Dear colleagues,

Our response teams handle leaking drums, unmarked vials and radioactive sources in buildings that nobody should enter. We need a tracked robot with a manipulator arm and gripper, worked from a safe place. We expect to order 12 a year. It is a premium product: reliability ranks ahead of price.

The arm must lift 40 kg. It must hold that load on a level floor at full reach, both ahead and to either side, without tipping. It should grip at least 850 mm beyond the robot's nose, pick up from the floor, reach a shelf at 1.4 m and take objects up to 220 mm wide.

The robot has to pass 800 mm doors, climb a 200 mm step and a 25 degree ramp with the arm empty, and drive at 0.6 m/s or more on the flat. For our van, the vehicle without its arm may be 1,500 mm long at most, and the whole robot may weigh 240 kg.

It must work for four hours away from the mains; allow 350 W on average. Our chargers give 24 V. Control is by radio, or by data cable out to 150 m where walls block the radio. If power or control fails, it must stop and keep hold of its load. We hose it down afterwards, so IP65.

The operator must see the grip and the surroundings. We also have clip-on cameras with a 3/8-16 UNC tripod thread, and a probe with a 12 mm shank that needs 12 V at 2 A.

The builder is a special-machine works with sheet metal, welding, machining, fitting and paint shops. Subcontractors supply castings, mouldings, printed parts, gears, springs, heat treatment and electronics.

Kind regards

The designer's answer:

**What the brief asks of the machine**

Forty kilograms weigh 392 N. I budget 210 kg for the robot, so 250 kg stand on the tracks with a load. Three cases rule the design: the load at full stretch ahead, the same to the side, and the load leaned back over the hull. Lengths below count from the turret axis.

**Staying upright with 40 kg out in front**

1. *Tracks with noses that swing.* A fixed low nose puts its axle 83 mm up, too low for a 200 mm step. A fixed high nose leaves the front road wheels, 156 mm ahead of the turret axis, as the tipping edge. One lever frame carries both idlers: their axles rise to 230 mm for a step, or come down to carry weight 339 mm ahead.

2. *Front bogies that rest on stops.* The load and arm give about 70 kg·m ahead, and the rest about 40 kg·m behind. The centre of mass therefore lies some 118 mm ahead. Freely rocking bogies would move the tipping edge back to their pivots at 69 mm, and the robot would tip forward. A stop pin lets the front bogies rock one way only, so their front wheels bear. The rear ones rock 7.4 degrees each way.

3. *Heavy batteries.* Two 12.8 V, 72 Ah lithium iron phosphate batteries weigh 36 kg with the steel ballast in their cases, and lie 268 mm behind the axis. Without ballast, at perhaps 14 kg, they would cut the 38 mm margin ahead to about 1 mm. The 22 kg of steel take 2.8 of the cases' 16 litres.

4. *Lever drive.* A 70 W gearmotor turns a 5 mm lead ball screw: 0.085 Nm × 100 × 0.7 gives 7.5 kN, and I count on 6.7. With the idlers down it acts 135 mm from the pivot and gives 900 Nm. The whole laden weight on the idlers would ask about 660 Nm.

**Driving**

5. *One geared servo motor a side, with its gearbox inside the sprocket.* On 25 degrees, slope and 10% rolling resistance take 1,060 N, or 58 Nm a side at 110 mm radius. The motor gives 1.27 × 80 × 0.8 = 81 Nm. The sprocket runs on two 100 mm bearings on a steel spindle, so track pull stays off the gearbox. Its shaft gives torque through the spline and holds the hub against outward side load by an end screw.

**Lifting without a heavy arm**

6. *Shoulder set back 222 mm.* This adds 392 × 0.222 = 87 Nm to the shoulder for the same forward reach. In return, the gear cases hang behind the turret axis as counterweight and the raised upper arm stands over the hull.

7. *A screw actuator at the shoulder.* The load gives 392 N × 1.603 m = 628 Nm; with the arm's weight I expect about 820. A strain-wave set like the elbow's is good for 140 Nm, so it would need another sixfold stage. A 150 W motor on a ball screw gives 0.175 × 100 × 0.7 = 12.3 Nm, or 15.4 kN; I count on 14. With the arm level it acts 77 mm from the shoulder and needs 10.6 kN.

8. *Elbow and wrist driven from the shoulder by chains.* Motors and reducers at the joints would load the shoulder with 31 Nm before their cases are counted, against about 26 Nm for the chains, and would put 80 mm wide gear cases where the arm reaches in. Push rods fail on travel: over the elbow's 145 degrees a crank's lever falls to 30% at both ends, and the wrist turns 240. Size 520 chains run inside the two beams on 8 and 17 teeth. The elbow's rated 290 Nm at 43.2 mm pull 6.7 kN; the chain breaks at 36 kN, a factor of 5.4, or 3.6 at the 430 Nm peak.

9. *Forearm outside the right beam.* It bolts to the elbow's chain-driven sleeve, with the elbow's stop cam between them, and the space between the beams stays free for actuator and cable. The wrist brings the hand back to 35 mm from the middle. Six 6 mm dowels carry the elbow's 430 Nm peak at about 100 MPa in the forearm's floor.

| Axis | Needed with 40 kg | Rated drive |
|---|---|---|
| Turret | 690 Nm overhang × sin 9° = 108 Nm | 300 Nm |
| Shoulder, level | about 820 Nm | 900 Nm |
| Elbow | 245 Nm + 35 friction | 290 Nm |
| Wrist pitch | 392 × 0.32 + hand = 132 Nm | 200 Nm |
| Roll | 392 × 0.075 = 29 Nm | 30 Nm |

The elbow's joint moment is about 378 Nm, but the wrist's chains take 132 of it past the elbow drive.

**Holding the object**

10. *Parallel jaws on a lead screw.* The crosshead pushes both link tails with 4.9 kN, which gives at least 750 N at each jaw. With friction of 0.5 on two rubber pads that holds 750 N against 392. On a wet drum that may halve to 375 N, less than the load, so each jaw has a stainless steel ledge that reaches 10 mm under its rim; to be tested wet. Two screws hold each ledge, which comes off for vials. Both must also come off for anything without a rim that reaches below the jaws: the ledges would touch it first and keep the rubber pads away, and bare steel may let it slip. With the ledges off, 40 kg may still slip when wet: the grip drive must push harder, or the pads need a shape that holds such a load. One ledge lies ahead of the other, so the jaws still shut. The jaws open to 250 mm. A jaw pin that creeps out of its press fit in plate or link would drop the load, so a circlip at each end locks it.

**Power, signals and stopping**

11. *Two identical drive boards, one on the turret.* Shoulder, elbow and wrist have 24 motor, brake and encoder leads between them. With their board on the turret, only ten conductors cross its slip ring. The arm cable runs between the beams, loops over the elbow and passes through the hollow wrist shaft. A plug in the forearm lets the wrist come off.

12. *One RUN line.* The computer's watchdog feeds it through the stop button. It holds the drive contactor in and the electric brakes open, so loss of power or control stops the drives and closes those brakes. The grip motor has no brake: its lead screw, 10 mm across with 2 mm pitch, should lock itself.

**Making twelve a year**

- Hull: mainly 5052 sheet, laser-cut, bent and welded; a casting pattern would not pay. Bearing seats and dowel holes are cut after welding.
- Beams, forearm, gear cases and wrist: milled 6061. The beams and forearm are open on one side, so their chain ways are milled from there.
- Arm shafts, chain sprockets and gears: 42CrMo4, turned and then milled or hobbed. Each arm shaft has one sprocket in one piece with it; the elbow shaft's second one slides on to a hexagon.
- Lever frame and rails: welded S355. The outer lever plates are 6061 and unbolt for access to the wheels.
- Tracks: polyurethane rubber cast round a polyester cord carcass. Sprocket rims are cast too; the 240 tyres a year are moulded.
- Board hood: printed PA12.
- Bought: motors, reducers, bearings, chains, ball screws, slip rings, batteries, controllers and cameras.

**Assembly and service**

1. Weld, machine and paint the hull; fit the lever actuator and frame.
2. Add bogies, rollers, outer levers, idlers, traction units, tracks and rails.
3. Bring the turret's quill and drive in through the battery bay, then set in the batteries, slewing ring and turret.
4. Pin the shoulder actuator and build the beams. Lay the right beam's chain, close it with its turnbuckle and fit the cover.
5. Bolt on the forearm, pass the elbow shaft through it and lay the forearm's chain. The left beam can then take its sprocket, chain and cover.
6. Add gear cases, wrist and gripper, then tray, reel, camera post and covers.

The beams' chains are tensioned through a window in each beam's edge, the forearm's with its cover off. For a battery change, the turret is turned to 170 degrees, the end of its range, with the upper arm upright: the cheeks then end 138 mm from the axis, short of the bay at 145.

**Check against the brief**

- 40 kg at full reach, level floor: met by estimate, to be tested. It tips on a slope of about 8 degrees ahead (39 with idlers down) and 9 sideways. The computer stops the arm 5 degrees short of tipping. It stops the tracks there too, except to back away, and holds them to 0.1 m/s while a load is held out, because a hard stop can also tip the robot. From 0.1 m/s such a stop lifts the centre of mass by 0.5 mm at most; with 5 degrees left, tipping takes 1.0 mm.
- Reach beyond the nose: met, 949 mm to the grip point.
- Floor and 1.4 m shelf: met; the jaws reach the floor 0.58 m ahead, and 1.6 m up with the hand level.
- Grip width: met, 250 mm, or 230 mm between the ledges.
- 800 mm doors: met, 702 mm over the rails.
- Length: met, 1,273 mm including the reel.
- Mass: about 210 kg by budget; to be weighed.
- Step: the idlers' axles rise to 230 mm; the climb is to be tested.
- Ramp: torque suffices, 58 of 80 Nm a side; grip to be tested.
- Speed: met, 0.69 m/s.
- Four hours at 350 W: met. The batteries hold 2 × 12.8 × 72 = 1,843 Wh, which gives 5.3 h; four hours take 1,400 Wh, or 76%. Lead-acid batteries of this size hold 1,440 Wh, 4.1 h on nominal capacity, and yield less at this rate.
- 24 V charging: the socket takes up to 15 A. The chargers' end voltage has to be checked: the batteries' eight cells in series need 28.0 to 29.2 V.
- Radio and cable: both are fitted, with 200 m on the reel; the operator's station is not part of this design, so control is to be tested.
- Stop and hold: provided by RUN, the brakes and the jaws' lead screw; to be tested.
- IP65: missed at the reel, whose slip ring is open to water. It needs an IP65 capsule slip ring outside its left cheek; the leads' way through the turning journal, the seal where they enter it and the cable's new route have to be worked out. Elsewhere gaskets, seals or sealant close the motor and electronics housings. The beams' plain shoulder bushes alone would let water reach the chains, so O-rings round them are squeezed against the turret's cheeks and the gear cases. All these seals are to be tested.
- Cameras: fitted at the gripper and the rear, with two tapped UNC mounts. The rear one pans 170 degrees each way, but how much the arm hides from it has to be worked out. A clip-on camera whose own thread is tapped needs a stud, so two are to come with the robot.
- Probe: met, with a 12 V, 2 A socket and a clamp. A 12 mm bore would leave the shank no play, so the clamp's is 12.2 mm; the thumb screw takes up the play. The clamp rolls with the hand and the socket does not, so the probe's lead limits the roll.
- Vials: safe grip not shown. The jaws' 750 N can crush glass, so the grip motor needs a lower current limit, to be set and tried out.
- Leaking drums and radioactive sources: open. Apart from the flame arresters in the battery vents, nothing here is chosen for flammable vapour, harsh chemicals or radiation. The buyer has to name substances and dose rates first; then motors, electronics and seals must be chosen to suit.
- Reliability: no proof yet; the lives of chains, ball screws and reducers must be calculated.
- Price: not costed.

Weak spots, of which the first three stay open and I accept the rest:

- With the upper arm at 110 degrees and the hand bent back, the actuator's lever shrinks to 28 mm. The load then asks about 13.9 of my 14 kN, with the arm's weight guessed. The shoulder's range must end sooner, or the screw needs a stronger motor.
- The elbow reducer runs at 136 of its 140 Nm. Friction has to be measured and the mean torque of a working cycle worked out; if they come out higher, a larger set must go in.
- The load must be gripped within 75 mm of the roll axis, and even that rests on a guessed efficiency. The brief sets no such limit: the buyer must be asked, or the roll drive made stronger.
- The shoulder needs 23 s for its full travel: 135 mm of stroke at 5.8 mm/s.
- Joint angles come from the motors' encoders, so chain stretch shows as error.
- Sleeve, cam and forearm are reamed together and replaced as a set.
- The rear camera stands 630 mm high, so the arm must be raised to pass over it.

The model doesn't have the reel's sealed slip ring or the two camera studs yet; they are due before release.

design.py (build123d, millimetres) builds the pieces and their assembly, and ends with product, the parts list, where each made piece names the folder of its shop programs. Part 1 of 5:

FILE: design.py
"""The nose points to -y, the left side is +x, the turret axis passes through the origin."""
import functools
from contextlib import contextmanager
from itertools import combinations
from math import acos, asin, atan2, cos, degrees, dist, hypot, pi, radians, sin, tan

from build123d import *


# ---- Hull; places on its side are (y, z)
HULL_HALF, WALL, SKIN, DECK_T, BEND_R = 203, 8, 5, 10, 8
INSIDE = HULL_HALF - WALL
KEEL, DECK, NOSE, DECK_FRONT, STERN = 92, 312, -225, -115, 637
CHIN, NOSE_LOW, NOSE_TOP = (-150, KEEL), (NOSE, 150), (NOSE, 272)
BELLY_LINE = [(STERN, KEEL), CHIN, NOSE_LOW, NOSE_TOP, (DECK_FRONT - 1.72, DECK - 0.62)]
WELL_HALF, WELL_BACK, WELL_GLAND, CHEEK_T = 40, -61, 122, 12
COVER_HALF, COVER_T, BAY_HALF = 201, 4, 177
GASKET_T, GASKET_FREE, RING_SEAT = 2, 3, 1.5  # foam squeezed by a third, and 2 mm O-rings by a quarter
BATTERY_COVER, BATTERY_BAY = (128, 410), (145, 391)
REAR_COVER, REAR_BAY = (412, 635), (428, 618)
BATTERY_SCREWS = [(x, y) for x in (-186, 186) for y in (160, 268, 376)] + [(x, y) for x in (-93, 0, 93) for y in (137, 400)]
REAR_SCREWS = [(x, y) for x in (-186, -93, 0, 93, 186) for y in (420, 626)] + [(-186, 523), (186, 523)]
HATCH = (-162, 65)
HATCH_SCREWS = [(x, y) for x in (-24, 24) for y in (-37, 37)]
LEDGE_Z, TRAY_T, TRAY_Y = 171, 4, (432, 612)
TRAY_SCREWS = [(x, y) for x in (-164, 164) for y in (450, 530)]
BATTERY_L, BATTERY_W, BATTERY_H, POLE, POLE_Z, POLE_D = 242, 175, 190, (60, 88), 168, {1: 19.5, -1: 17.9}  # EN 50342-2 L2 with its 1:9 posts
STOP_T, STOP_H, STOP_SLOT, STRAP_T, STRAP_Y, LUG = 6, 25, 15, 1.5, 220, (22, 0, 24)
HEADLAMP, FEED_THROUGH = (-162, 62), (-62, 85)  # (x, up the nose's slope)
LAMP_SCREWS = [(-22, 27), (22, 27)]

# ---- Running gear
TRACK_X, TRACK_W, TRACK_WEB, TRACK_T, GROOVE_W, LUG_H = 270, 98, 5, 12, 10, 20
CLEAT_W = 88
CORD_DEPTH, CORD_T = 2.5, 1.6
WHEEL_R, DISC_D, WHEEL_PILOT, TWIN_GAP, TYRE_W, WHEEL_PCD = 75, 106, 76, 14, 28, 58
BOGIES, BOGIE_ARM, BOGIE_DROP, BOGIE_HALF = [(-69, 137), (296, 137)], 87, 50, 12
STOP_PIN, RETAINER_PCD = 10, 55
STOP_HOLES, BOGIE_ROCK = (13, 16), (3.65, 7.4)  # front and rear: the hole round the stop pin, and the degrees that it allows each way
STUB_TURN = (BOGIE_ROCK[0], 0)  # the front bogies lie on their stops when level, so the front road wheels bear a load ahead
SPROCKET, SPROCKET_R, SPROCKET_TEETH, HUB_D, SPINDLE_PCD = (589, 130), 108, 16, 166, 130
SPINDLE_TURN, SPINDLE_FLANGE, TRACTION_D = 5, 144, 60  # the spindle's screws and dowels keep 15 from the hull's seams
IDLER, ROLLER, ROLLER_R = (-340, 188), (102, 218), 40  # the roller rises as the idler sinks: the track's path keeps its length within 0.2% each way
STUB_D, STUB_DEPTH, STUB_SPLINE, STUB_SEAT, BOSS_D, BOSS_L = 25, 23, 12, 17, 56, 37
BOSS_X, STUB_END, STUB_LOBES = (HULL_HALF, 214), (66, 56), (24.6, 17, 6)  # front and rear; outside, root and number of the lobes
LEVER_PIVOT, LEVER_T, LEVER_GAP = BOGIES[0], 8, 56
LEVER_RANGE = (-9, 22)  # from the tracks just under the rails' front stays, idler axles 230 high for a 200 step, to the idlers on the ground
LEVER_TIES, LEVER_TUBE, LEVER_TUBE_D, LEVER_EYE, LEVER_TRUNNION = [(-129, 212), (-88, 213)], (-290, 160), 34, (-332, 233), (-146, 248)
RAIL_X, RAIL_Z, RAIL_D, RAIL_WALL, RAIL_Y = 340, 319, 22, 2, (-292, 700)
STAYS, STRUT, STRUT_R, FOOT_T, COPE = (-145, 535), (235, 195), 45, 8, 6.5
FOOT_HOLES = [(-14, -28), (14, -28)]

# ---- Turret and arm
RING_D, RING_H, RING_PCD, BASE_D, BASE_T = 210, 25, (112, 187), 196, 12
RING_SUNK, BASE_STEP, BASE_SEAT = 1, 2, 144
RING_Z = DECK - RING_SUNK
BASE_Z = RING_Z + RING_H + BASE_STEP
TURRET_RANGE, OVERRUN = 170, 1  # the hard stops of turret and elbow lie so many degrees beyond their ranges
TURRET_STOP, TURRET_STOP_D, BRACKET_H, BRACKET_FLOOR, TURRET_MOTOR_PCD = (0, 116), 16, 50, 15, 70
TRACK_SPLINE, TURRET_SPLINE = (25, 1.25, 18), (20, 1.25, 14)  # DIN 5480: diameter, module, teeth
TRACK_SPLINE_ROOM = 0.08  # on each flank: the hub's own bearings centre it
TURRET_MODULE, QUILL_TEETH, PINION_TEETH = 2, 51, 17
QUILL_STEP, CAPSULE_Z, CAPSULE_PCD, CAPSULE_FLATS = -26, (-88, -66, -12), 52, 13  # the slip ring in the quill: the end of its shaft, its bottom and its top
PINION_Y = TURRET_MODULE * (QUILL_TEETH + PINION_TEETH) / 2
BRACKET_SCREWS = [(-78, 92), (78, 92), (-46, 115), (46, 115)]
BRACKET_DOWELS = [(-62, 104), (62, 104)]
CHEEK_OUT = WELL_HALF + CHEEK_T
CHEEK_TIES, SHOULDER_TRUNNION, CABLE_PORT = [(-108, 378), (312, 422)], (-42, 408), (147, 173, 367, 409)
SHOULDER, UPPER_L, FORE_L, HAND_L = (222, 480), 781, 502, 380
UPPER_UP, FORE_DOWN, WRIST_UP = 52, 65, 69
SHOULDER_RANGE, ELBOW_RANGE, PITCH_RANGE = (0, 110), (40, 185), 120
CRANK_R, CRANK_ANGLE = 88, 30
BEAM_X, BEAM_T, BEAM_FLOOR, BEAM_LID, BEAM_HALF, WEAR_T = 54, 26, 4, 4, 54, 1.5
BEAM_OUT = BEAM_X + BEAM_T
CROSS_TUBE, CROSS_BAR, BARREL_PCD, MOUNT_S, MOUNT_PCD, EAR_S = 445, 640, 74, 114, 68, 708
MOUNT_BOLTS, MIDDLE_BOLT, END_BOLT = [(MOUNT_S + MOUNT_PCD / 2, 0), (MOUNT_S - MOUNT_PCD / 2, 0)], (250, 0), (705, 7)
CAM_T, STOP_R, STOP_HALF, STOP_DOWELS = 4, (31, 46), 20, (56, 99)  # the elbow's stop: thickness, its flanks' radii and half angle, and its dowels' radii
CROSS_SCREWS = [(CROSS_TUBE - 25, 0), (CROSS_TUBE + 25, 0), (CROSS_BAR, -13), (CROSS_BAR, 13)]
BEAM_SCREWS = [(s, n) for s in (130, 280, 430, 580) for n in (-49.5, 49.5)] + [(-42, 0)]  # the rows end where the chain's way thins the walls
CHAIN_PITCH, ROLLER_D, TOOTH_W, SHOULDER_TEETH, ELBOW_TEETH, WRIST_TEETH = 15.875, 10.16, 5.8, 8, 17, 12  # for ISO 10190 chain 520, 5/8 x 1/4 inch
CHAIN_W, CHAIN_INSIDE, PLATE_HALF, CHAIN_ROOM = 20, 6.35, 7.5, 0.8  # over the pins, between the plates, half a plate's height, and from the plates to the case
CHAIN_X, FORE_CHAIN_X, UPPER_TENSIONER, FORE_TENSIONER = 69, 110.5, 230, 250
BUCKLE_D, BUCKLE_FLATS = 10, 14
WINDOW_SCREWS, OIL_SCREWS = (-29, 29), [(233, 25), (260, -22), (293, 25)]
ELBOW_SEAL = (55, 63, 5)  # bore, outside, width
ELBOW_SHAFT_END = BEAM_OUT + 0.2  # the end washer seats on the shaft, so the sprocket cannot turn its screw
CASE_X, CASE_R, CASE_T, CASE_LID, MOTOR_DROP = 87, 50, 72, 8, 72
CASE_BOLTS, CASE_DOWELS = [(-29, -82), (29, -82)], [(-29, -100), (29, -100)]
SPLINE_PCD, SPLINE_COUNT = 75, 16
WAVE_SHOULDER, WAVE_RETAINER_PCD, WAVE_RETAINER_T = 18.5, 30, 1.5  # lid and retainer hold the 6801 by its outer ring
CASE_RIM_SCREWS, CASE_RIM_Z = (0, 90, 180), 10
CASE_SCREWS = [(0, 46.5), (-45, 12), (45, 12), (-38, -42), (38, -42), (-32, -104), (32, -104)]
FORE_X, FORE_T, FORE_FLOOR, FORE_LID, SLEEVE_PCD, ENTRY_S, ENTRY_H = 89, 33, 6, 3, 43, 130, 42
FORE_R = (46, 42)
FORE_SCREWS = [(s, n) for s in (60, 250, 442) for n in (-17, 17)]
PANEL_SCREWS = [(185, 0), (375, 0)]
ENTRY_SCREWS = [(ENTRY_S + 18, -14), (ENTRY_S + 18, 14)]

# ---- Screw actuators and 42 mm gearmotors
MOTOR_PCD, MOTOR_PILOT, MOTOR_SHAFT, SHAFT_SHOULDER, CIRCLIP_GROOVE, ACTUATOR_MODULE, ACTUATOR_TEETH = 35, 25, 12, 15, 11.5, 1.5, 34
SCREW_TO_MOTOR = ACTUATOR_MODULE * ACTUATOR_TEETH
BLOCK_BACK, BLOCK_FRONT, BLOCK_TOP = -26, 16, SCREW_TO_MOTOR + 31
BLOCK_SCREWS = [(x, y) for x in (-24, 24) for y in (-24, SCREW_TO_MOTOR + 24)]
SHOULDER_ROD, LEVER_ROD = 182, 132  # from the nut to the eye
SHOULDER_TUBE, NOSE_TUBE, SCREW_LEAD = 206, 138, 5
TUBE_COLLAR, COLLAR_Z, THRUST_Z, SUPPORT_T = 56, 9, 4, 2.5  # THRUST_Z: the thrust bearing's front face
KEEPER_T, KEEPER_SCREWS = 5, [(x, y) for x in (-29, 29) for y in (-14, 14)]
SHOULDER_BUSH, NOSE_BUSH = (20, 23, 30), (16, 18, 20)  # bore, outside, length

# ---- Wrist and gripper; s runs forward from the pitch axis
HAND_X, ROLL_DROP, WRIST_HALF, WRIST_S, WRIST_TOP, ROLL_MOTOR_X = -35, 38, 33, (-62, 45), 72, 60
ROLL_TEETH, ROLL_PINION_TEETH, ROLL_PILOT, ROLL_PCD = 66, 54, 32, 40
SLIP_RING_S, LEAD_HOLE_S = (-34, -10), -42  # the ring's leads leave its rear face and enter the spindle behind it
WRIST_SCREWS = [(x, y) for x in (-27.5, 27.5) for y in (-27.5, 27.5)]
WRIST_LID_SCREWS = [(-24, -22), (-24, 35)]
WRIST_WALL, WRIST_LOBES, WRIST_NUT_T = 18, (29.6, 21, 6), 9
HEAD_S, JAW_HALF, PLATE_T = (61, 77), 18, 8
HEAD_FLANGE, SLIDER_W, TAIL_HALF = 64, 12, 9
HEAD_BOLTS = [(x, y) for x in (-21.5, 21.5) for y in (-12.5, 12.5)]
HEAD_SCREWS, NOSE_SCREWS = [(69, -31), (69, 31)], [(205, -6), (205, 6)]
OUTER_PIVOT, INNER_PIVOT, LINK_L, TAIL_ANGLE, CROSSHEAD_T = (115, 60), (160, 30), 120, -118, 26
JAW_SHUT, JAW_NOW, JAW_OPEN = -7.9, 14, 64.5
TOE_IN = 0.35  # the pads lie flat once the grip has splayed the fingers
CAMERA_S, CAMERA_TILT, WEDGE_H, CLAMP_H = 170, 10, 24, 30
CAMERA_SCREWS = [(CAMERA_S, -15), (CAMERA_S, 15)]
LENS_SCREWS, FLANK_SCREW = [(-14.5, 17), (14.5, 17)], (-34, -17)

# ---- Reel, camera post and electrics
REEL, REEL_RODS, REEL_BOLTS, DRUM_HALF = (755, 350), [(691, 411), (827, 393), (815, 259), (662, 335)], [(668, 262), (668, 292)], 180
POST, POST_TOP, TILT_Z = (-158, 583), 485, 587
YOKE_SCREWS = [(x, y) for x in (-26, 26) for y in (-55, 20)]
PAN_RANGE, TILT_RANGE, PAN_STOP_R, TILT_STOP_R, STOP_GROOVE = 170, 60, 21.5, 30, 3
V_RING_SEAT = (22, 3.5)  # diameter and depth in yoke and drum
RADIO, STOP_BUTTON, REEL_GLAND, AERIAL = (130, 465), (125, 570), (20, 560), (0, 339)
ISOLATOR, CHARGE_SOCKET, BREATHER, BATTERY_VENTS = (70, 262), (-40, 262), (150, 280), [(0, 284), (-75, 284)]  # (x, z) on the stern
BOARD_L, BOARD_W, BOARD_T, SPACER_H = 186, 60, 1.6, 5
BOARD_HOLES = [(x, y) for x in (-76, 0, 76) for y in (-25, 25)]
BOARD_PLUGS = {"J1": 61, "J2": 43, "J3": 23.5, "J4": 4, "J5": -17.5, "J6": 80}
HULL_BOARD, ARM_BOARD = (-72, 577), (52, 384)
GLAND_BORE = 6
HOOD_SCREWS, HOOD_TOP = [(-78, 362), (-78, 404), (152, 359), (152, 417)], SHOULDER[1] - BEAM_HALF - 2
TRAY_UNITS = {"Traction controller": (-85, 487, 120, 96, 28), "Computer": (35, 468, 70, 62, 36), "Contactor": (122, 500, 44, 44, 48),
              "Main fuse": (122, 448, 44, 24, 22), "Tilt sensor": (35, 520, 36, 26, 16), "Fuse block": (100, 570, 110, 46, 26)}  # x, y, length, width, height

PRESS, PLAY, TIGHT, SLIDING = 0.04, 0.05, 0.012, 0.03  # on the diameter; TIGHT: k5 and N6 at ball bearings; SLIDING: f7, pushed on by hand
PITCH = {3: 0.5, 4: 0.7, 5: 0.8, 6: 1, 8: 1.25, 10: 1.5, 12: 1.75, 16: 2}
CLEAR = {3: 3.4, 4: 4.5, 5: 5.5, 6: 6.6, 8: 9}
CAP_HEAD = {3: 5.5, 4: 7, 5: 8.5, 6: 10, 8: 13}
BUTTON_HEAD = {3: 5.7, 4: 7.6, 5: 9.5, 6: 10.5, 8: 14}
ALU, ALU_SHEET, ALU_TUBE = "aluminium 6061-T6", "aluminium 5052-H32", "aluminium 6063-T6"
STEEL, ALLOY, STAINLESS, BRONZE, ACETAL = "structural steel S355", "alloy steel 42CrMo4", "stainless steel 303", "phosphor bronze", "acetal (POM)"
GREY, PALE, WHITE, BLACK = "#aeb6b9 paint", "#d0d3d6 paint", "#f0f0ee paint", "#1e1e20 paint"

# ======== Sketches and features
PIECES, SHAPES, FEATURES = {}, {}, []
SIDE = Plane.YZ  # sketch (y, z), depth along x
TOP = Plane((0, 0, 0), (1, 0, 0), (0, 1, 0))  # sketch (x, -z), depth along y


def polar(r, angle, about=(0, 0)):
    return about[0] + r * cos(radians(angle)), about[1] + r * sin(radians(angle))


def heading(a, b):
    return degrees(atan2(b[1] - a[1], b[0] - a[0]))


def bolt_circle(d, count, first=0, about=(0, 0)):
    return [polar(d / 2, first + 360 * k / count, about) for k in range(count)]


def closed(runs):
    """A face from corners (p,) and arcs (start, middle, end), joined by straight lines."""
    edges = []
    for run, following in zip(runs, runs[1:] + runs[:1]):
        if len(run) == 3:
            edges.append(Edge.make_three_point_arc(*run))
        if dist(run[-1], following[0]) > 1e-6:
            edges.append(Edge.make_line(run[-1], following[0]))
    return Face(Wire(edges))


def outline(*corners, r=0):
    """A polygon; a corner (x, y, radius) is rounded."""
    runs = []
    for before, corner, after in zip(corners[-1:] + corners[:-1], corners, corners[1:] + corners[:1]):
        radius, a, b = corner[2] if len(corner) > 2 else r, heading(corner, before), heading(corner, after)
        half = ((b - a + 180) % 360 - 180) / 2
        leg, middle = (radius / abs(tan(radians(half))), radius / abs(sin(radians(half))) - radius) if radius else (0, 0)
        runs.append((polar(leg, a, corner), polar(middle, a + half, corner), polar(leg, b, corner)) if radius else (corner[:2],))
    return closed(runs)


def rect(x0, x1, y0, y1, r=0):
    return outline((x0, y0), (x1, y0), (x1, y1), (x0, y1), r=r)


def disc(d, at=(0, 0)):
    return Face(Wire.make_circle(d / 2, Plane((*at, 0))))


def hexagon(flats):
    return outline(*hexagon_corners(flats))


def hexagon_corners(flats):
    return bolt_circle(flats / cos(pi / 6), 6)


def blended(sketch, r):
    """The sketch with its inside corners rounded."""
    return Face(sketch.face().outer_wire().offset_2d(r).offset_2d(-r))


def lobed(outside, root, count, grow=0):
    """A milled spline whose lobes and flutes are arcs of one radius."""
    a, b, half = outside / 2, root / 2, 180 / count
    c = cos(radians(half))
    p, q = (a - b) * (1 + c) / (1 - c), (a * a + b * b - 2 * a * b * c) / (2 - 2 * c)
    r = (p * p / 4 + q) ** 0.5 - p / 2
    runs = []
    for k in range(count):
        lobe, flute, following = (polar(radius, (2 * k + j) * half) for j, radius in enumerate((a - r, b + r, a - r)))
        first, middle, last = (polar(r + grow, heading(centre, to), centre) for centre, to in ((lobe, polar(b + r, (2 * k - 1) * half)), (lobe, flute), (following, flute)))
        runs += [(first, polar(a + grow, 2 * k * half), middle), (middle, polar(b + grow, (2 * k + 1) * half), last)]
    return closed(runs)


def spline_corners(d, module, count, grow=0):
    """DIN 5480 teeth of 30 degrees, with straight flanks"""
    middle = d / 2 - 0.6 * module
    flank = [(r, degrees((pi * middle / count / 2 + grow - (r - middle) * tan(pi / 6)) / r)) for r in (d / 2 - 1.15 * module, d / 2 - 0.1 * module + 4 * grow)]
    return [polar(r, 360 * k / count + way * half) for k in range(count) for way in (-1, 1) for r, half in flank[::-way]]


def arc_slot(r, width, middle, half):
    """A round-ended slot along an arc, half degrees to each side of its middle."""
    side = lambda way: tuple(polar(r + way * width / 2, middle + way * k * half) for k in (-1, 0, 1))
    tip = lambda way: polar(width / 2, middle + way * (half + 90), polar(r, middle + way * half))
    return closed([run for way in (1, -1) for run in (side(way), (side(way)[2], tip(way), side(-way)[0]))])


def wraps(circles):
    """Where a taut band meets each circle (x, y, r), listed anticlockwise, and how many degrees it lies on it."""
    leave = [heading(a, b) - degrees(acos((a[2] - b[2]) / dist(a[:2], b[:2]))) for a, b in zip(circles, circles[1:] + circles[:1])]
    return [(leave[k - 1], (leave[k] - leave[k - 1]) % 360) for k in range(len(circles))]


def band(*circles, grow=0):
    """The face inside a taut band round the circles."""
    return closed([tuple(polar(c[2] + grow, start + span * f, c) for f in (0, 0.5, 1)) for c, (start, span) in zip(circles, wraps(circles))])


def along_band(circles, steps, pitch):
    """Points and outward angles at even links round a band; steps: degrees a link on each circle. One lies midway round the first circle."""
    arcs = wraps(circles)
    lines = [(polar(a[2], sum(w), a), polar(b[2], sum(w), b)) for a, b, w in zip(circles, circles[1:] + circles[:1], arcs)]
    curved, straight = sum(w[1] / step for w, step in zip(arcs, steps)), sum(dist(*line) for line in lines)
    link = straight / (round(curved + straight / pitch) - curved)
    places, t = [], arcs[0][1] / 2 / steps[0] % 1
    for circle, (start, span), step, (a, b) in zip(circles, arcs, steps, lines):
        while t * step < span:
            places.append((polar(circle[2], start + t * step, circle), start + t * step))
            t += 1
        t -= span / step
        while t * link < dist(a, b) - 1e-6:
            places.append((polar(t * link, heading(a, b), a), start + span))
            t += 1
        t -= dist(a, b) / link
    return places


def gear_outline(module, teeth):
    """Involute teeth of 20 degrees with a tenth of a module of backlash; a tooth points along +x."""
    pitch_r = module * teeth / 2
    base, root, tip = pitch_r * cos(radians(20)), pitch_r - 1.25 * module, pitch_r + module
    involute = lambda r: tan(acos(base / r)) - acos(base / r)
    half = lambda r: degrees((pi / 2 - 0.1) / teeth + involute(pitch_r) - involute(r))
    radii, runs = (max(base, root), pitch_r, tip), []
    for k in range(teeth):
        flanks = [tuple(polar(r, 360 * k / teeth + way * half(r)) for r in radii[::-way]) for way in (-1, 1)]
        feet = [(polar(root, 360 * k / teeth + way * half(radii[0])),) for way in (-1, 1)]
        runs += [feet[0], *flanks, feet[1]]
    return closed(runs)


def chain_radius(teeth):
    return CHAIN_PITCH / 2 / sin(pi / teeth)


def sprocket_blank(teeth):
    return round(2 * chain_radius(teeth) + 9)


def sprocket_outline(teeth, first=0):
    """Roller seats with straight flanks; the first seat lies at that angle."""
    runs, seat = [], ROLLER_D / 2 + 0.15
    for k in range(teeth):
        angle = first + 360 * k / teeth
        arc = tuple(polar(seat, angle + 180 + a, polar(chain_radius(teeth), angle)) for a in (58, 0, -58))
        runs += [(polar(5.2, angle - 32, arc[0]),), arc, (polar(5.2, angle + 32, arc[2]),)]
    return closed(runs)


def pad(sketch, z0, z1, on=Plane.XY, mode=Mode.ADD):
    extrude(on.offset(z0) * sketch, z1 - z0, dir=on.z_dir, mode=mode)


def pocket(sketch, z0, z1, on=Plane.XY):
    pad(sketch, z0, z1, on, Mode.SUBTRACT)


def trim(sketch, z0, z1):
    """Mills a turned length down to the sketch."""
    pocket(Face(disc(200).outer_wire(), [sketch.outer_wire()]), z0, z1)


def contour(z, steps, edge, way):
    """(diameter, z) points of steps (diameter, end z[, chamfer]) from z on, with the standing corners chamfered."""
    points = []
    for k, (d, end, *own) in enumerate(steps):
        rises = [way * (d - steps[j][0]) / 2 if 0 <= j < len(steps) else 99 for j in (k - 1, k + 1)]
        a, b = (max(0, min(own[0] if own else edge, rise)) for rise in rises)
        points += [(d - 2 * way * a, z), (d, z + a), (d, end - b), (d - 2 * way * b, end)]
        z = end
    return [p for p, q in zip(points, [None] + points) if q is None or dist(p, q) > 1e-6]


def turned(z, steps, bore=(), edge=0.5):
    """Revolves stepped outside and inside diameters, both from z on."""
    outer, inner = contour(z, steps, edge, 1), contour(z, [(*s[:2], 0) if s[0] == 0 else s for s in bore or [(0, steps[-1][1])]], edge, -1)
    FEATURES[-1].update(outer=outer, inner=inner)
    revolve(Face(Wire.make_polygon([(d / 2, 0, h) for d, h in outer + inner[::-1]])), Axis.Z)


def thread(d, z0, z1, pitch=None, male=True):
    """Lists a thread on the axis, from its free end z0."""
    FEATURES[-1]["threads"].append({"male": male, "d": d, "pitch": pitch or PITCH[d], "from": [0, 0, z0], "to": [0, 0, z1]})


def drill(points, d, z0, z1, on=Plane.XY, blind=False, kind="drill", pitch=None, sink=0):
    """Holes from z0 to z1. A blind one ends in the drill's point; kind: drill, flat, ream, bore or tap."""
    depth, way = abs(z1 - z0), on.z_dir * (1 if z1 > z0 else -1)
    core = {"tap": round(d - (pitch or 0) + 0.01, 1), "ream": round(d - 0.3, 1)}.get(kind, d)
    drilled = depth + blind * 2 * (pitch or 0)
    mouth = [(sink / 2, 0), (d / 2, (sink - d) / 2)] if sink else [(d / 2, 0)]
    floor = [(core / 2, depth), (core / 2, drilled), (0, drilled + 0.3 * core)] if blind else [(0, depth)]
    section = Face(Wire.make_polygon([(r, 0, z) for r, z in dict.fromkeys([(0, 0), *mouth, (d / 2, depth), *floor])]))
    cutter, starts = Solid.revolve(section, 360, Axis.Z), [on.from_local_coords((*p, z0)) for p in points]
    FEATURES[-1].setdefault("undrilled", BuildPart._get_context().part)
    FEATURES[-1]["holes"] += [dict(at=tuple(p), along=tuple(way), d=d, depth=depth, kind=kind, core=core, drilled=drilled, blind=blind, pitch=pitch, sink=sink) for p in starts]
    add([Plane(p, z_dir=way) * cutter for p in starts], mode=Mode.SUBTRACT)


def tap(points, d, z0, z1, on=Plane.XY, blind=False, pitch=None):
    drill(points, d, z0, z1, on, blind, "tap", pitch or PITCH[d])


def ream(points, d, z0, z1, on=Plane.XY, blind=False, lead=0.4):
    drill(points, d, z0, z1, on, blind, "ream", sink=lead and d + 2 * lead)


def seat(points, d, z0, z1, on=Plane.XY):
    """A bored H7 seat with a lead-in."""
    drill(points, d, z0, z1, on, kind="bore", sink=d + 1)


def clearance(points, m, z0, z1, on=Plane.XY, sunk=0):
    """Holes for screws of size m; sunk: the depth of a counterbore."""
    drill(points, CLEAR[m], z0, z1, on)
    if sunk:
        drill(points, CAP_HEAD[m] + 1, z0, z0 + (sunk if z1 > z0 else -sunk), on, kind="flat")


def teeth(module, count, z0, z1):
    FEATURES[-1]["gear"] = dict(module=module, teeth=count, span=(z0, z1))
    pocket(Face(disc(200).outer_wire(), [disc(module * (count - 3)).outer_wire()]), z0, z1)
    pad(Face(gear_outline(module, count).outer_wire(), [disc(module * (count - 3)).outer_wire()]), z0, z1)


def keyway(d, width, z0, z1):
    """DIN 6885 keyway in a bore, along +x."""
    FEATURES[-1]["broach"] = dict(section={"type": "keyway", "w": width, "to": d / 2 + width / 2 - 0.2}, span=(z0, z1))
    pocket(rect(0, d / 2 + width / 2 - 0.2, -width / 2, width / 2), z0, z1)


def broached(corners, z0, z1):
    FEATURES[-1]["broach"] = dict(section={"type": "polygon", "outline": corners}, span=(z0, z1))
    pocket(outline(*corners), z0, z1)


def key(d, width, z0, z1):
    pad(rect(0, d / 2 + width / 2 - 0.5, -width / 2, width / 2), z0, z1)


def piece(name, **facts):
    """Enters a piece in the parts list; its solid carries the list of its features for the shop's programs."""
    def enter(function):
        @functools.cache
        @functools.wraps(function)
        def build():
            FEATURES.append({"name": name, "holes": [], "threads": [], **facts})
            solid = function()
            solid.features = found = FEATURES.pop()
            tapped = [{"male": False, "d": h["d"], "pitch": h["pitch"], "from": h["at"], "to": tuple(Vector(h["at"]) + Vector(h["along"]) * h["depth"])} for h in found["holes"] if h["kind"] == "tap"]
            if tapped or found["threads"]:
                facts["threads"] = found["threads"] + tapped
            return solid
        if name not in PIECES:
            PIECES[name], SHAPES[name] = facts, build
        return SHAPES[name]
    return enter


def made(name, material, finish=GREY, **facts):
    return piece(name, folder=name.lower().replace(" ", "_"), material=material, finish=finish, **facts)


def bought(name, sold_as, finish, grams=None, **facts):
    return piece(name, bought=sold_as, finish=finish, **({"grams": grams} if grams else {}), **facts)


def shifted(points, by):
    return [(x + by[0], y + by[1]) for x, y in points]


MIDDLE = [(0, 0)]


# ======== Hull
def belly_inside():
    """The belly's inner face, corner by corner."""
    ways = [heading(a, b) for a, b in zip(BELLY_LINE, BELLY_LINE[1:])]
    return [polar(SKIN / cos(radians(b - a) / 2), (a + b) / 2 - 90, p) for p, a, b in zip(BELLY_LINE, ways[:1] + ways, ways + ways[-1:])]


GLACIS = Plane((0, *NOSE_TOP), (1, 0, 0), (0, *polar(1, heading(*BELLY_LINE[-2:]) + 90)))


@made("Belly", ALU_SHEET)
def make_belly():
    outer, inner = BELLY_LINE, belly_inside()[::-1]
    with BuildPart() as part:
        pad(outline(outer[0], *[(*p, BEND_R + SKIN) for p in outer[1:-1]], outer[-1], inner[0], *[(*p, BEND_R) for p in inner[1:-1]], inner[-1]), -INSIDE, INSIDE, SIDE)
        pocket(rect(-WELL_HALF, WELL_HALF, NOSE - 1, WELL_BACK), KEEL - 1, DECK + 1)
        tap(shifted(LAMP_SCREWS, HEADLAMP), 4, 0, -SKIN, GLACIS)
        tap([FEED_THROUGH], 12, 0, -SKIN, GLACIS, pitch=1.5)
    return part.part


@made("Side plate", ALU_SHEET)
def make_side_plate():
    feet = [p for y in STAYS for p in shifted(FOOT_HOLES, (y, RAIL_Z))] + [(STRUT[0] + y, STRUT[1] - z) for y, z in FOOT_HOLES]
    with BuildPart() as part:
        pad(outline((STERN, KEEL), *[(*p, BEND_R + SKIN) for p in BELLY_LINE[1:-1]], (-170, 292), (-170, DECK, 6), (STERN, DECK), (682, 304, 6), (682, 250, 6), (STERN, 240)), 0, WALL)
        pad(disc(SPINDLE_FLANGE + 6, SPROCKET), 0, WALL)
        drill([SPROCKET], TRACTION_D + 2, WALL, 0, kind="bore")  # only lets the motor through; two dowels locate the spindle
        ream(bolt_circle(SPINDLE_PCD, 2, 90 + SPINDLE_TURN, SPROCKET), 8, WALL, 0)
        drill(BOGIES, BOSS_D + 0.2, WALL, 0)
        tap([LEVER_TRUNNION], 32, WALL, 0, pitch=1.5)  # lets the nose actuator's trunnion pin and its key through
        tap(bolt_circle(SPINDLE_PCD, 6, SPINDLE_TURN, SPROCKET) + feet, 6, WALL, 0)
        tap(REEL_BOLTS, 8, WALL, 0)
    return part.part


@made("Well wall", ALU_SHEET)
def make_well_wall():
    inner = belly_inside()
    with BuildPart() as part:
        pad(outline((WELL_BACK, KEEL + SKIN), *[(*p, BEND_R) for p in inner[1:-1]], inner[-1], (inner[-1][0], DECK - DECK_T), (WELL_BACK, DECK - DECK_T)), 0, CHEEK_T)
        tap([LEVER_TRUNNION], 20, CHEEK_T, 0, pitch=1.5)
    return part.part


@made("Well back", ALU_SHEET)
def make_well_back():
    with BuildPart() as part:
        pad(rect(-CHEEK_OUT, CHEEK_OUT, KEEL + SKIN, DECK - DECK_T), 0, SKIN)
        tap([(0, WELL_GLAND)], 12, SKIN, 0, pitch=1.5)
    return part.part


@made("Stern plate", ALU_SHEET)
def make_stern_plate():
    with BuildPart() as part:
        pad(rect(-INSIDE, INSIDE, KEEL + SKIN, DECK - DECK_T), 0, SKIN)
        drill([ISOLATOR, CHARGE_SOCKET], 24.3, SKIN, 0)
        drill([BREATHER, *BATTERY_VENTS], 12.3, SKIN, 0)
    return part.part


@made("Tray ledge", ALU_TUBE)
def make_tray_ledge():
    with BuildPart() as part:  # 40 x 40 x 4 angle
        pad(outline((0, 0), (40, 0), (40, 4), (4, 4), (4, 40), (0, 40)), -55, 55)
        tap([(INSIDE - TRAY_SCREWS[-1][0], z) for z in (-40, 40)], 4, 0, 4, TOP)
    return part.part


@made("Deck", ALU_SHEET)
def make_deck():
    with BuildPart() as part:
        pad(rect(-INSIDE, INSIDE, DECK_FRONT, STERN), 0, DECK_T)
        for opening in (rect(-BAY_HALF, BAY_HALF, *BATTERY_BAY, 6), rect(-BAY_HALF, BAY_HALF, *REAR_BAY, 6), disc(80), Pos(*HATCH) * rect(-22, 22, -26, 26, 8)):
            pocket(opening, 0, DECK_T)
        pocket(disc(RING_D + 2 * PLAY), DECK_T - RING_SUNK, DECK_T)  # seat and pilot of the slewing ring, cut after welding
        pocket(disc(152), DECK_T - 2 * RING_SUNK, DECK_T)  # clears its inner ring
        seat([(0, PINION_Y)], 47 - TIGHT, DECK_T, 0)
        tap(bolt_circle(RING_PCD[1], 12, 15), 8, DECK_T, 0)
        ream([TURRET_STOP], TURRET_STOP_D, DECK_T, 0)
        tap(BATTERY_SCREWS + REAR_SCREWS + shifted(HATCH_SCREWS, HATCH), 5, DECK_T, 0)
        clearance(BRACKET_SCREWS, 6, DECK_T, 0)
        ream(BRACKET_DOWELS, 8, DECK_T, 0)
    return part.part


def gasket(span, bay, screws, half=COVER_HALF, opening=BAY_HALF):
    with BuildPart() as part:
        pad(rect(0.5 - half, half - 0.5, span[0] + 0.5, span[1] - 0.5, 5), 0, GASKET_FREE)
        pocket(rect(-opening, opening, *bay, 6), 0, GASKET_FREE)
        drill(screws, 8, GASKET_FREE, 0)
    return part.part


@made("Battery gasket", "foam", "black foam")  # closed-cell EPDM
def make_battery_gasket():
    return gasket(BATTERY_COVER, BATTERY_BAY, BATTERY_SCREWS)


@made("Rear gasket", "foam", "black foam")  # closed-cell EPDM
def make_rear_gasket():
    return gasket(REAR_COVER, REAR_BAY, REAR_SCREWS)


@made("Hatch gasket", "foam", "black foam")  # closed-cell EPDM
def make_hatch_gasket():
    return gasket((-45, 45), (-26, 26), HATCH_SCREWS, 33, 22)


@made("Battery cover", ALU_SHEET)
def make_battery_cover():
    with BuildPart() as part:
        pad(rect(-COVER_HALF, COVER_HALF, *BATTERY_COVER, 5), 0, COVER_T)
        clearance(BATTERY_SCREWS, 5, COVER_T, 0)
        drill([AERIAL], 10.3, COVER_T, 0)
    return part.part


@made("Rear cover", ALU_SHEET)
def make_rear_cover():
    with BuildPart() as part:
        pad(rect(-COVER_HALF, COVER_HALF, *REAR_COVER, 5), 0, COVER_T)
        clearance(REAR_SCREWS + bolt_circle(54, 3, 0, POST) + shifted([(-36, 0), (36, 0)], RADIO), 5, COVER_T, 0)
        drill([POST, RADIO], 30, COVER_T, 0)
        drill([STOP_BUTTON], 22.3, COVER_T, 0)  # IEC 60947-5-1 D22
        drill([REEL_GLAND], 12.3, COVER_T, 0)
    return part.part


@made("Hatch", ALU_SHEET)
def make_hatch():
    with BuildPart() as part:
        pad(rect(-33, 33, -45, 45, 5), 0, COVER_T)
        clearance(HATCH_SCREWS, 5, COVER_T, 0)
    return part.part


def unit_screws(name):
    x, y, length, *_ = TRAY_UNITS[name]
    return [(x + way * (length / 2 + 5), y) for way in (-1, 1)]


@made("Tray", ALU_SHEET, "aluminium")
def make_tray():
    with BuildPart() as part:
        pad(rect(-173, 173, *TRAY_Y, 6), 0, TRAY_T)
        clearance(TRAY_SCREWS, 4, TRAY_T, 0)
        tap([p for name in TRAY_UNITS for p in unit_screws(name)], 4, TRAY_T, 0)
        tap(shifted(BOARD_HOLES, HULL_BOARD), 3, TRAY_T, 0)
    return part.part


@made("Drive board", "FR4", "green plastic")
def make_drive_board():
    with BuildPart() as part:
        pad(rect(-BOARD_L / 2, BOARD_L / 2, -BOARD_W / 2, BOARD_W / 2), 0, BOARD_T)
        drill(BOARD_HOLES, 3.2, BOARD_T, 0)
    return part.part


# ======== Rails
def rail_section():
    return Face(disc(RAIL_D).outer_wire(), [disc(RAIL_D - 2 * RAIL_WALL).outer_wire()])


@made("Rail", STEEL, PALE)
def make_rail():
    with BuildPart() as part:
        pad(rail_section(), *RAIL_Y)
    return part.part


@made("Rail stay", STEEL, PALE)
def make_rail_stay():
    with BuildPart() as part:
        pad(rail_section(), COPE, RAIL_X - HULL_HALF - FOOT_T)
        pocket(disc(RAIL_D), -RAIL_D, RAIL_D, SIDE)
    return part.part


@made("Rail strut", STEEL, PALE)
def make_rail_strut():
    drop, reach = RAIL_Z - STRUT[1], RAIL_X - HULL_HALF - FOOT_T
    with BuildPart() as part:
        with BuildLine() as path:
            FilletPolyline((0, 0, COPE), (0, 0, drop), (0, reach, drop), radius=STRUT_R)
        sweep(Pos(0, 0, COPE) * rail_section(), path.wire())
        pocket(disc(RAIL_D), -RAIL_D, RAIL_D, SIDE)
    return part.part


@made("Rail collar", STEEL, PALE)
def make_rail_collar():
    with BuildPart() as part:
        turned(0, [(27, 30, 1)], [(RAIL_D + 0.1, 30)])
    return part.part


@made("Rail foot", STEEL, PALE)
def make_rail_foot():
    with BuildPart() as part:
        pad(outline((-24, -40, 4), (24, -40, 4), (24, 15, 14), (-24, 15, 14)), 0, FOOT_T)
        clearance(FOOT_HOLES + MIDDLE, 6, FOOT_T, 0)  # the middle one vents the tube for welding
    return part.part


# ======== Running gear
def road_wheels():
    return [(y + way * BOGIE_ARM, z - BOGIE_DROP) for y, z in BOGIES for way in (-1, 1)]


def track_wheels():
    return [(*SPROCKET, SPROCKET_R), (*ROLLER, ROLLER_R), (*IDLER, WHEEL_R), (*road_wheels()[0], WHEEL_R), (*road_wheels()[-1], WHEEL_R)]


def track_links():
    """The lugs' places on the inner face, at an even pitch along the cords."""
    cords, pitch = [(y, z, r + CORD_DEPTH) for y, z, r in track_wheels()], 2 * pi * (SPROCKET_R + CORD_DEPTH) / SPROCKET_TEETH
    return [(polar(-CORD_DEPTH, angle, p), angle) for p, angle in along_band(cords, [degrees(pitch / r) for *_, r in cords], pitch)]


# It stretches 1% under 2.9 kN: set to 600 N as drawn, the track keeps 400 to 1600 N over the lever's range.
@bought("Track carcass", "endless polyester cord band EP 400, 88 x 1.6 x 2475, 35 kN, dipped for bonding", "#7a452c fabric", 400, material="fabric")
def make_track_carcass():
    with BuildPart() as part:
        pad(band(*track_wheels(), grow=CORD_DEPTH + CORD_T / 2), -CLEAT_W / 2, CLEAT_W / 2)
        pocket(band(*track_wheels(), grow=CORD_DEPTH - CORD_T / 2), -CLEAT_W / 2, CLEAT_W / 2)
    return part.part


@made("Track", "rubber", "#7a452c rubber")  # polyurethane, cast round its carcass
def make_track():
    half, carcass = TRACK_W / 2, make_track_carcass()
    places = [Pos(*p) * Rot(0, 0, angle) for p, angle in track_links()]
    groove = Solid.extrude(Pos(0, 0, -half) * rect(TRACK_WEB + 0.5, TRACK_T + 1, -GROOVE_W / 2, GROOVE_W / 2), (0, 0, TRACK_W))
    groove = groove.fuse(*[Solid.extrude(SIDE.offset(TRACK_WEB + 0.5) * outline(*bolt_circle(16, 4, 0, (0, z))), (TRACK_T + 0.5 - TRACK_WEB, 0, 0)) for z in (-24, 24)])
    pin = Solid.make_cylinder(CORD_T / 2 - 0.1, TRACK_W, Plane((CORD_DEPTH, 0, -half)))  # the mould's pins hold the carcass by its edges
    lug = Solid.make_loft([(SIDE.offset(x) * rect(-a, a, -b, b)).outer_wire() for x, a, b in ((1, 13, TWIN_GAP - 0.3), (-LUG_H, 7, TWIN_GAP - 3))], ruled=True)
    with BuildPart() as part:
        pad(band(*track_wheels(), grow=TRACK_WEB), -half, half)
        pad(band(*track_wheels(), grow=TRACK_T), -CLEAT_W / 2, CLEAT_W / 2)
        pocket(band(*track_wheels()), -half, half)
        add([place * groove for place in places], mode=Mode.SUBTRACT)
        add([place * lug for place in places])
        add(carcass, mode=Mode.SUBTRACT)
        add([place * pin for place in places[::3]], mode=Mode.SUBTRACT)
    return part.part


@made("Sprocket rim", "rubber", "#bd7a24 rubber")  # cast polyurethane
def make_sprocket_rim():
    tooth = outline((HUB_D / 2 + 1, -8.5), (SPROCKET_R - 4, -6.5), (SPROCKET_R - 4, 6.5), (HUB_D / 2 + 1, 8.5))
    with BuildPart() as part:
        turned(0, [(HUB_D + 6, TWIN_GAP), (2 * SPROCKET_R, 44, 4)], [(HUB_D, 40), (120, 44)])
        for k in range(SPROCKET_TEETH):
            pad(Rot(0, 0, 360 * (k + 0.5) / SPROCKET_TEETH) * tooth, 0, TWIN_GAP + 1)
    return part.part


@made("Sprocket hub", "aluminium 7075-T6", "aluminium")
def make_sprocket_hub():
    with BuildPart() as part:
        turned(-40, [(HUB_D - 0.1, 40, 1)], [(100 - TIGHT, 14), (92, 19), (22.5, 31.8), (36, 40)])
        broached(spline_corners(*TRACK_SPLINE, TRACK_SPLINE_ROOM), 19, 31.8)  # 66 MPa on the flanks at 160 Nm
        drill(bolt_circle(140, 12), 18, 40, -40)
        tap(bolt_circle(104, 6), 4, 40, 31, blind=True)
    return part.part


@made("Sprocket cover", ALU_SHEET, PALE)
def make_sprocket_cover():
    with BuildPart() as part:
        pad(disc(119), 0, 4)
        clearance(bolt_circle(104, 6), 4, 4, 0)
    return part.part


@made("Drive spindle", STEEL, "zinc steel")
def make_drive_spindle():
    with BuildPart() as part:
        turned(0, [(SPINDLE_FLANGE, 8), (85, 39), (80 + TIGHT, 85)], [(70.2, 75), (40, 85)])
        ream(bolt_circle(SPINDLE_PCD, 2, 90), 8 + PLAY, 0, 8)
        clearance(bolt_circle(SPINDLE_PCD, 6), 6, 8, 0)
        clearance(bolt_circle(56, 4, 45), 5, 85, 75, sunk=5.5)
    return part.part


@made("Bearing spacer", ALU, "aluminium")
def make_bearing_spacer():
    with BuildPart() as part:
        turned(0, [(99.8, 22)], [(93, 22)])
    return part.part


@made("Tyre", "rubber NR", "#252629 rubber")
def make_tyre():
    with BuildPart() as part:
        turned(TWIN_GAP, [(2 * WHEEL_R, TWIN_GAP + TYRE_W, 4)], [(DISC_D, TWIN_GAP + TYRE_W, 1.5)])
    return part.part


def wheel_disc(centre):
    with BuildPart() as part:
        turned(TWIN_GAP, [(DISC_D - 0.1, 40, 1)], [(WHEEL_PILOT, 34), (centre, 40)])
        clearance(bolt_circle(WHEEL_PCD, 3), 5, 40, 34)
    return part.part


@made("Wheel disc", ALU, PALE)
def make_wheel_disc():
    return wheel_disc(0)


@made("Idler disc", ALU, PALE)
def make_idler_disc():
    return wheel_disc(36)


@made("Wheel axle", "steel C45", "zinc steel")
def make_wheel_axle():
    with BuildPart() as part:
        turned(-32, [(16, -14, 1.2), (13, -10), (20 + TIGHT, 10.3), (26, 26), (WHEEL_PILOT - 0.1, 34)])
        thread(16, -32, -14)
        tap(bolt_circle(WHEEL_PCD, 3), 5, 34, 26)
    return part.part


@made("Wheel flange", "steel C45", "zinc steel")
def make_wheel_flange():
    with BuildPart() as part:
        turned(10.3, [(26, 26), (WHEEL_PILOT - 0.1, 34)])
        tap(MIDDLE, 16, 34, 10.3)
        tap(bolt_circle(WHEEL_PCD, 3), 5, 34, 26)
    return part.part


def bogie_frame(stop_hole):
    ends = [(-BOGIE_ARM, -BOGIE_DROP), (BOGIE_ARM, -BOGIE_DROP)]
    with BuildPart() as part:
        pad(band((*ends[0], 32), (*ends[1], 32), (0, 0, 24)), -BOGIE_HALF, BOGIE_HALF)
        for window in (rect(-44, 44, -68, -34, 14), *(disc(41, p) for p in ends)):
            pocket(window, -BOGIE_HALF, BOGIE_HALF)
        seat(ends, 47 - TIGHT, BOGIE_HALF, -10.3)
        seat(MIDDLE, 30, BOGIE_HALF, -BOGIE_HALF)
        tap([p for end in ends for p in bolt_circle(RETAINER_PCD, 3, 90, end)], 4, BOGIE_HALF, 3, blind=True)
        drill(MIDDLE, stop_hole, 24, -34, TOP)  # both ends of the stop pin stand in it
    return part.part


@made("Front bogie", ALU, "#55585a paint")
def make_front_bogie():
    return bogie_frame(STOP_HOLES[0])


@made("Bogie", ALU, "#55585a paint")
def make_bogie():
    return bogie_frame(STOP_HOLES[1])

@made("Bearing retainer", ALU, "aluminium")
def make_bearing_retainer():
    with BuildPart() as part:
        turned(10.3, [(46.8, BOGIE_HALF), (63, BOGIE_HALF + 5)], [(41, BOGIE_HALF + 5)])
        clearance(bolt_circle(RETAINER_PCD, 3, 90), 4, BOGIE_HALF + 5, BOGIE_HALF)
    return part.part


@made("Bogie sleeve", BRONZE, "bronze")
def make_bogie_sleeve():
    with BuildPart() as part:
        turned(5.5, [(30 + PRESS, BOGIE_HALF), (34, LEVER_GAP - 0.2)], [(STUB_D, LEVER_GAP - 0.2)])
    return part.part


@made("Axle boss", ALU)
def make_axle_boss():
    with BuildPart() as part:  # its splined socket takes the torque of the bogie's stop, 70 MPa at 160 Nm
        pad(disc(BOSS_D), -BOSS_L, 0)
        pocket(lobed(*STUB_LOBES, PLAY / 2), -STUB_DEPTH, 0)
        seat(MIDDLE, STUB_D, 0, STUB_SPLINE - STUB_DEPTH)
        tap(MIDDLE, 8, -STUB_DEPTH, -BOSS_L)
    return part.part


STUB_ROOT = [x - STUB_DEPTH - TRACK_X for x in BOSS_X]


def stub_axle(root, end):
    """Hollow, so that a key reaches its screw from outside before the stop pin goes in."""
    with BuildPart() as part:
        turned(root, [(STUB_D - PLAY, end)])
        trim(lobed(*STUB_LOBES), root, root + STUB_SPLINE + 0.5)
        drill(MIDDLE, 14, end, root + STUB_SEAT, kind="flat")
        clearance(MIDDLE, 8, root, root + STUB_SEAT)
        tap(MIDDLE, 16, end, end - 22)
        ream(MIDDLE, STOP_PIN - PRESS / 2, STUB_D / 2, -STUB_D / 2, TOP, lead=0)
    return part.part


@made("Front stub axle", ALLOY, "zinc steel")
def make_front_stub_axle():
    return stub_axle(STUB_ROOT[0], STUB_END[0])


@made("Rear stub axle", ALLOY, "zinc steel")
def make_rear_stub_axle():
    return stub_axle(STUB_ROOT[1], STUB_END[1])


@made("End washer", "stainless steel 304", "stainless steel")
def make_end_washer():
    with BuildPart() as part:
        pad(disc(32), 0, 3)
        clearance(MIDDLE, 8, 3, 0)
    return part.part


def lever_blank():
    """The triangle of both lever plates, with its fork for the idler's axle and its rear window."""
    y, z = IDLER
    pad(band((y + 10, z, 19), (*LEVER_PIVOT, 25), (*ROLLER, 22)), 0, LEVER_T)
    pad(rect(y - 16, y + 12, z - 19, z + 19, 5), 0, LEVER_T)
    pocket(rect(y - 20, y + 32, z - 8.2, z + 8.2, 2), 0, LEVER_T)
    pocket(outline((-74, 207), (64, 216), (64, 201), (-44, 150), r=5), 0, LEVER_T)


@made("Outer lever", ALU)
def make_outer_lever():
    with BuildPart() as part:
        lever_blank()
        pocket(outline((-275, 193), (-163, 203), (-160, 151), (-275, 175), r=5), 0, LEVER_T)
        pocket(disc(26, (-115, 168)), 0, LEVER_T)
        seat([LEVER_PIVOT], 28, LEVER_T, 0)
        clearance(LEVER_TIES + [ROLLER], 8, LEVER_T, 0)
    return part.part


@made("Inner lever", STEEL)
def make_inner_lever():
    with BuildPart() as part:
        pad(disc(48, LEVER_TUBE), 0, LEVER_T)
        lever_blank()
        seat([LEVER_PIVOT], 28, LEVER_T, 0)
        drill(LEVER_TIES + [ROLLER, LEVER_TUBE], 10, LEVER_T, 0)
    return part.part


@made("Lever tube", STEEL)
def make_lever_tube():
    half = TRACK_X - LEVER_GAP - LEVER_T
    with BuildPart() as part:
        turned(-half, [(LEVER_TUBE_D, half)], [(LEVER_TUBE_D - 10, half)], edge=0)
    return part.part


@made("Lever crank", STEEL)
def make_lever_crank():
    with BuildPart() as part:
        pad(band((*LEVER_TUBE, 26), (*LEVER_EYE, 16)), 0, LEVER_T)
        pocket(disc(LEVER_TUBE_D + 0.3, LEVER_TUBE), 0, LEVER_T)
        pocket(disc(60, polar(50, heading(LEVER_EYE, LEVER_TUBE) + 53, LEVER_EYE)), 0, LEVER_T)  # clears the actuator's tube
        ream([LEVER_EYE], 16, LEVER_T, 0)
    return part.part


@made("Lever tie", STEEL)
def make_lever_tie():
    with BuildPart() as part:
        turned(-LEVER_GAP - 6, [(9.7, -LEVER_GAP), (15.8, LEVER_GAP)])
        tap(MIDDLE, 8, LEVER_GAP, LEVER_GAP - 16, blind=True)
    return part.part


@made("Top roller", ACETAL, "#d4d4d0 plastic")
def make_top_roller():
    end = LEVER_GAP - 0.3
    with BuildPart() as part:
        turned(-end, [(30, -44), (2 * ROLLER_R, -TWIN_GAP, 0), (36, TWIN_GAP), (2 * ROLLER_R, 44, 0), (30, end)], [(16, end)])
    return part.part


@made("Idler hub", ALU, "aluminium")
def make_idler_hub():
    with BuildPart() as part:
        turned(-34, [(WHEEL_PILOT - 0.1, 34)], [(42 - TIGHT, -22), (36, 22), (42 - TIGHT, 34)])
        for way in (-1, 1):
            tap(bolt_circle(WHEEL_PCD, 3), 5, way * 34, way * 24, blind=True)
    return part.part


@made("Idler axle", "steel C45", "zinc steel")
def make_idler_axle():
    end = LEVER_GAP + LEVER_T + 11
    with BuildPart() as part:
        turned(-end, [(16, -50, 1.2), (13, -46), (20 + TIGHT, 46), (13, 50), (16, end, 1.2)])
        for way in (-1, 1):
            thread(16, way * end, way * 50)
        tap([(0, way * (LEVER_GAP + LEVER_T / 2)) for way in (-1, 1)], 6, 8, -8, SIDE)
    return part.part


@made("Distance tube", STAINLESS, "stainless steel")
def make_distance_tube():
    with BuildPart() as part:  # carries the axle nuts' force from one inner ring to the other
        turned(-22, [(26, 22)], [(20.5, 22)])
    return part.part


@made("Idler spacer", STAINLESS, "stainless steel")
def make_idler_spacer():
    with BuildPart() as part:
        turned(34, [(26, 44), (34, LEVER_GAP)], [(20.1, LEVER_GAP)])
    return part.part


# ======== Screw actuators: z runs along the screw from the trunnions, y toward the motor
@made("Actuator block", ALU)
def make_actuator_block():
    motor = (0, SCREW_TO_MOTOR)
    with BuildPart() as part:
        pad(outline((-39.5, -31), (39.5, -31), (39.5, 18), (31, 34), (31, BLOCK_TOP), (-31, BLOCK_TOP), (-31, 34), (-39.5, 18), r=7), BLOCK_BACK, BLOCK_FRONT)
        pocket(disc(32), BLOCK_BACK, BLOCK_FRONT)
        pocket(disc(42.6, motor), -16, BLOCK_FRONT)
        pocket(disc(49), THRUST_Z, BLOCK_FRONT)
        seat(MIDDLE, TUBE_COLLAR, BLOCK_FRONT, COLLAR_Z)
        drill(MIDDLE, 42, THRUST_Z, -21, kind="bore")
        drill([motor], MOTOR_PILOT, -16, BLOCK_BACK, kind="bore")
        clearance(bolt_circle(MOTOR_PCD, 4, 45, motor), 4, BLOCK_BACK, -16, sunk=4.5)
        tap(BLOCK_SCREWS, 4, BLOCK_BACK, BLOCK_BACK + 9, blind=True)
        tap(KEEPER_SCREWS, 5, BLOCK_FRONT, BLOCK_FRONT - 10, blind=True)
        for way in (-1, 1):
            ream(MIDDLE, 18, way * 39.5, way * 29.3, SIDE, blind=True)
    return part.part


@made("Tube keeper", STEEL)
def make_tube_keeper():
    with BuildPart() as part:  # takes the screw's pull from the thrust bearing through the tube's collar, 27 MPa at 15.5 kN
        pad(outline((-37, -30), (37, -30), (37, 21), (14, 29.3), (-14, 29.3), (-37, 21), r=5), 0, KEEPER_T)
        pocket(disc(48.3), 0, KEEPER_T)
        clearance(KEEPER_SCREWS, 5, KEEPER_T, 0)
    return part.part


@made("Actuator cover", ALU)
def make_actuator_cover():
    with BuildPart() as part:
        pad(rect(-31, 31, -31, BLOCK_TOP, 7), -50, BLOCK_BACK)
        pocket(band((0, 0, 28), (0, SCREW_TO_MOTOR, 28)), -47, BLOCK_BACK)
        clearance(BLOCK_SCREWS, 4, -50, BLOCK_BACK, sunk=6)
    return part.part


def spur_gear(module, count, width=10, hub=0):
    with BuildPart() as part:
        turned(0, [(module * (count + 2), width, 0)] + [(20, width + hub)] * bool(hub), [(MOTOR_SHAFT, width + hub)])
        teeth(module, count, 0, width)
        keyway(MOTOR_SHAFT, 4, 0, width + hub)
    return part.part


@made("Actuator gear", ALLOY, "steel")
def make_actuator_gear():
    return spur_gear(ACTUATOR_MODULE, ACTUATOR_TEETH, hub=6)


def actuator_tube(end):
    with BuildPart() as part:
        turned(THRUST_Z + 0.3, [(48.5, COLLAR_Z + 0.3, 0.3), (TUBE_COLLAR - PLAY, BLOCK_FRONT, 0.3), (48, end)], [(45.2, THRUST_Z + SUPPORT_T, 0.3), (40, end - 5), (44, end)])
    return part.part


@made("Shoulder tube", ALU, "polished aluminium")
def make_shoulder_tube():
    return actuator_tube(SHOULDER_TUBE)


@made("Nose tube", ALU, "polished aluminium")
def make_nose_tube():
    return actuator_tube(NOSE_TUBE)
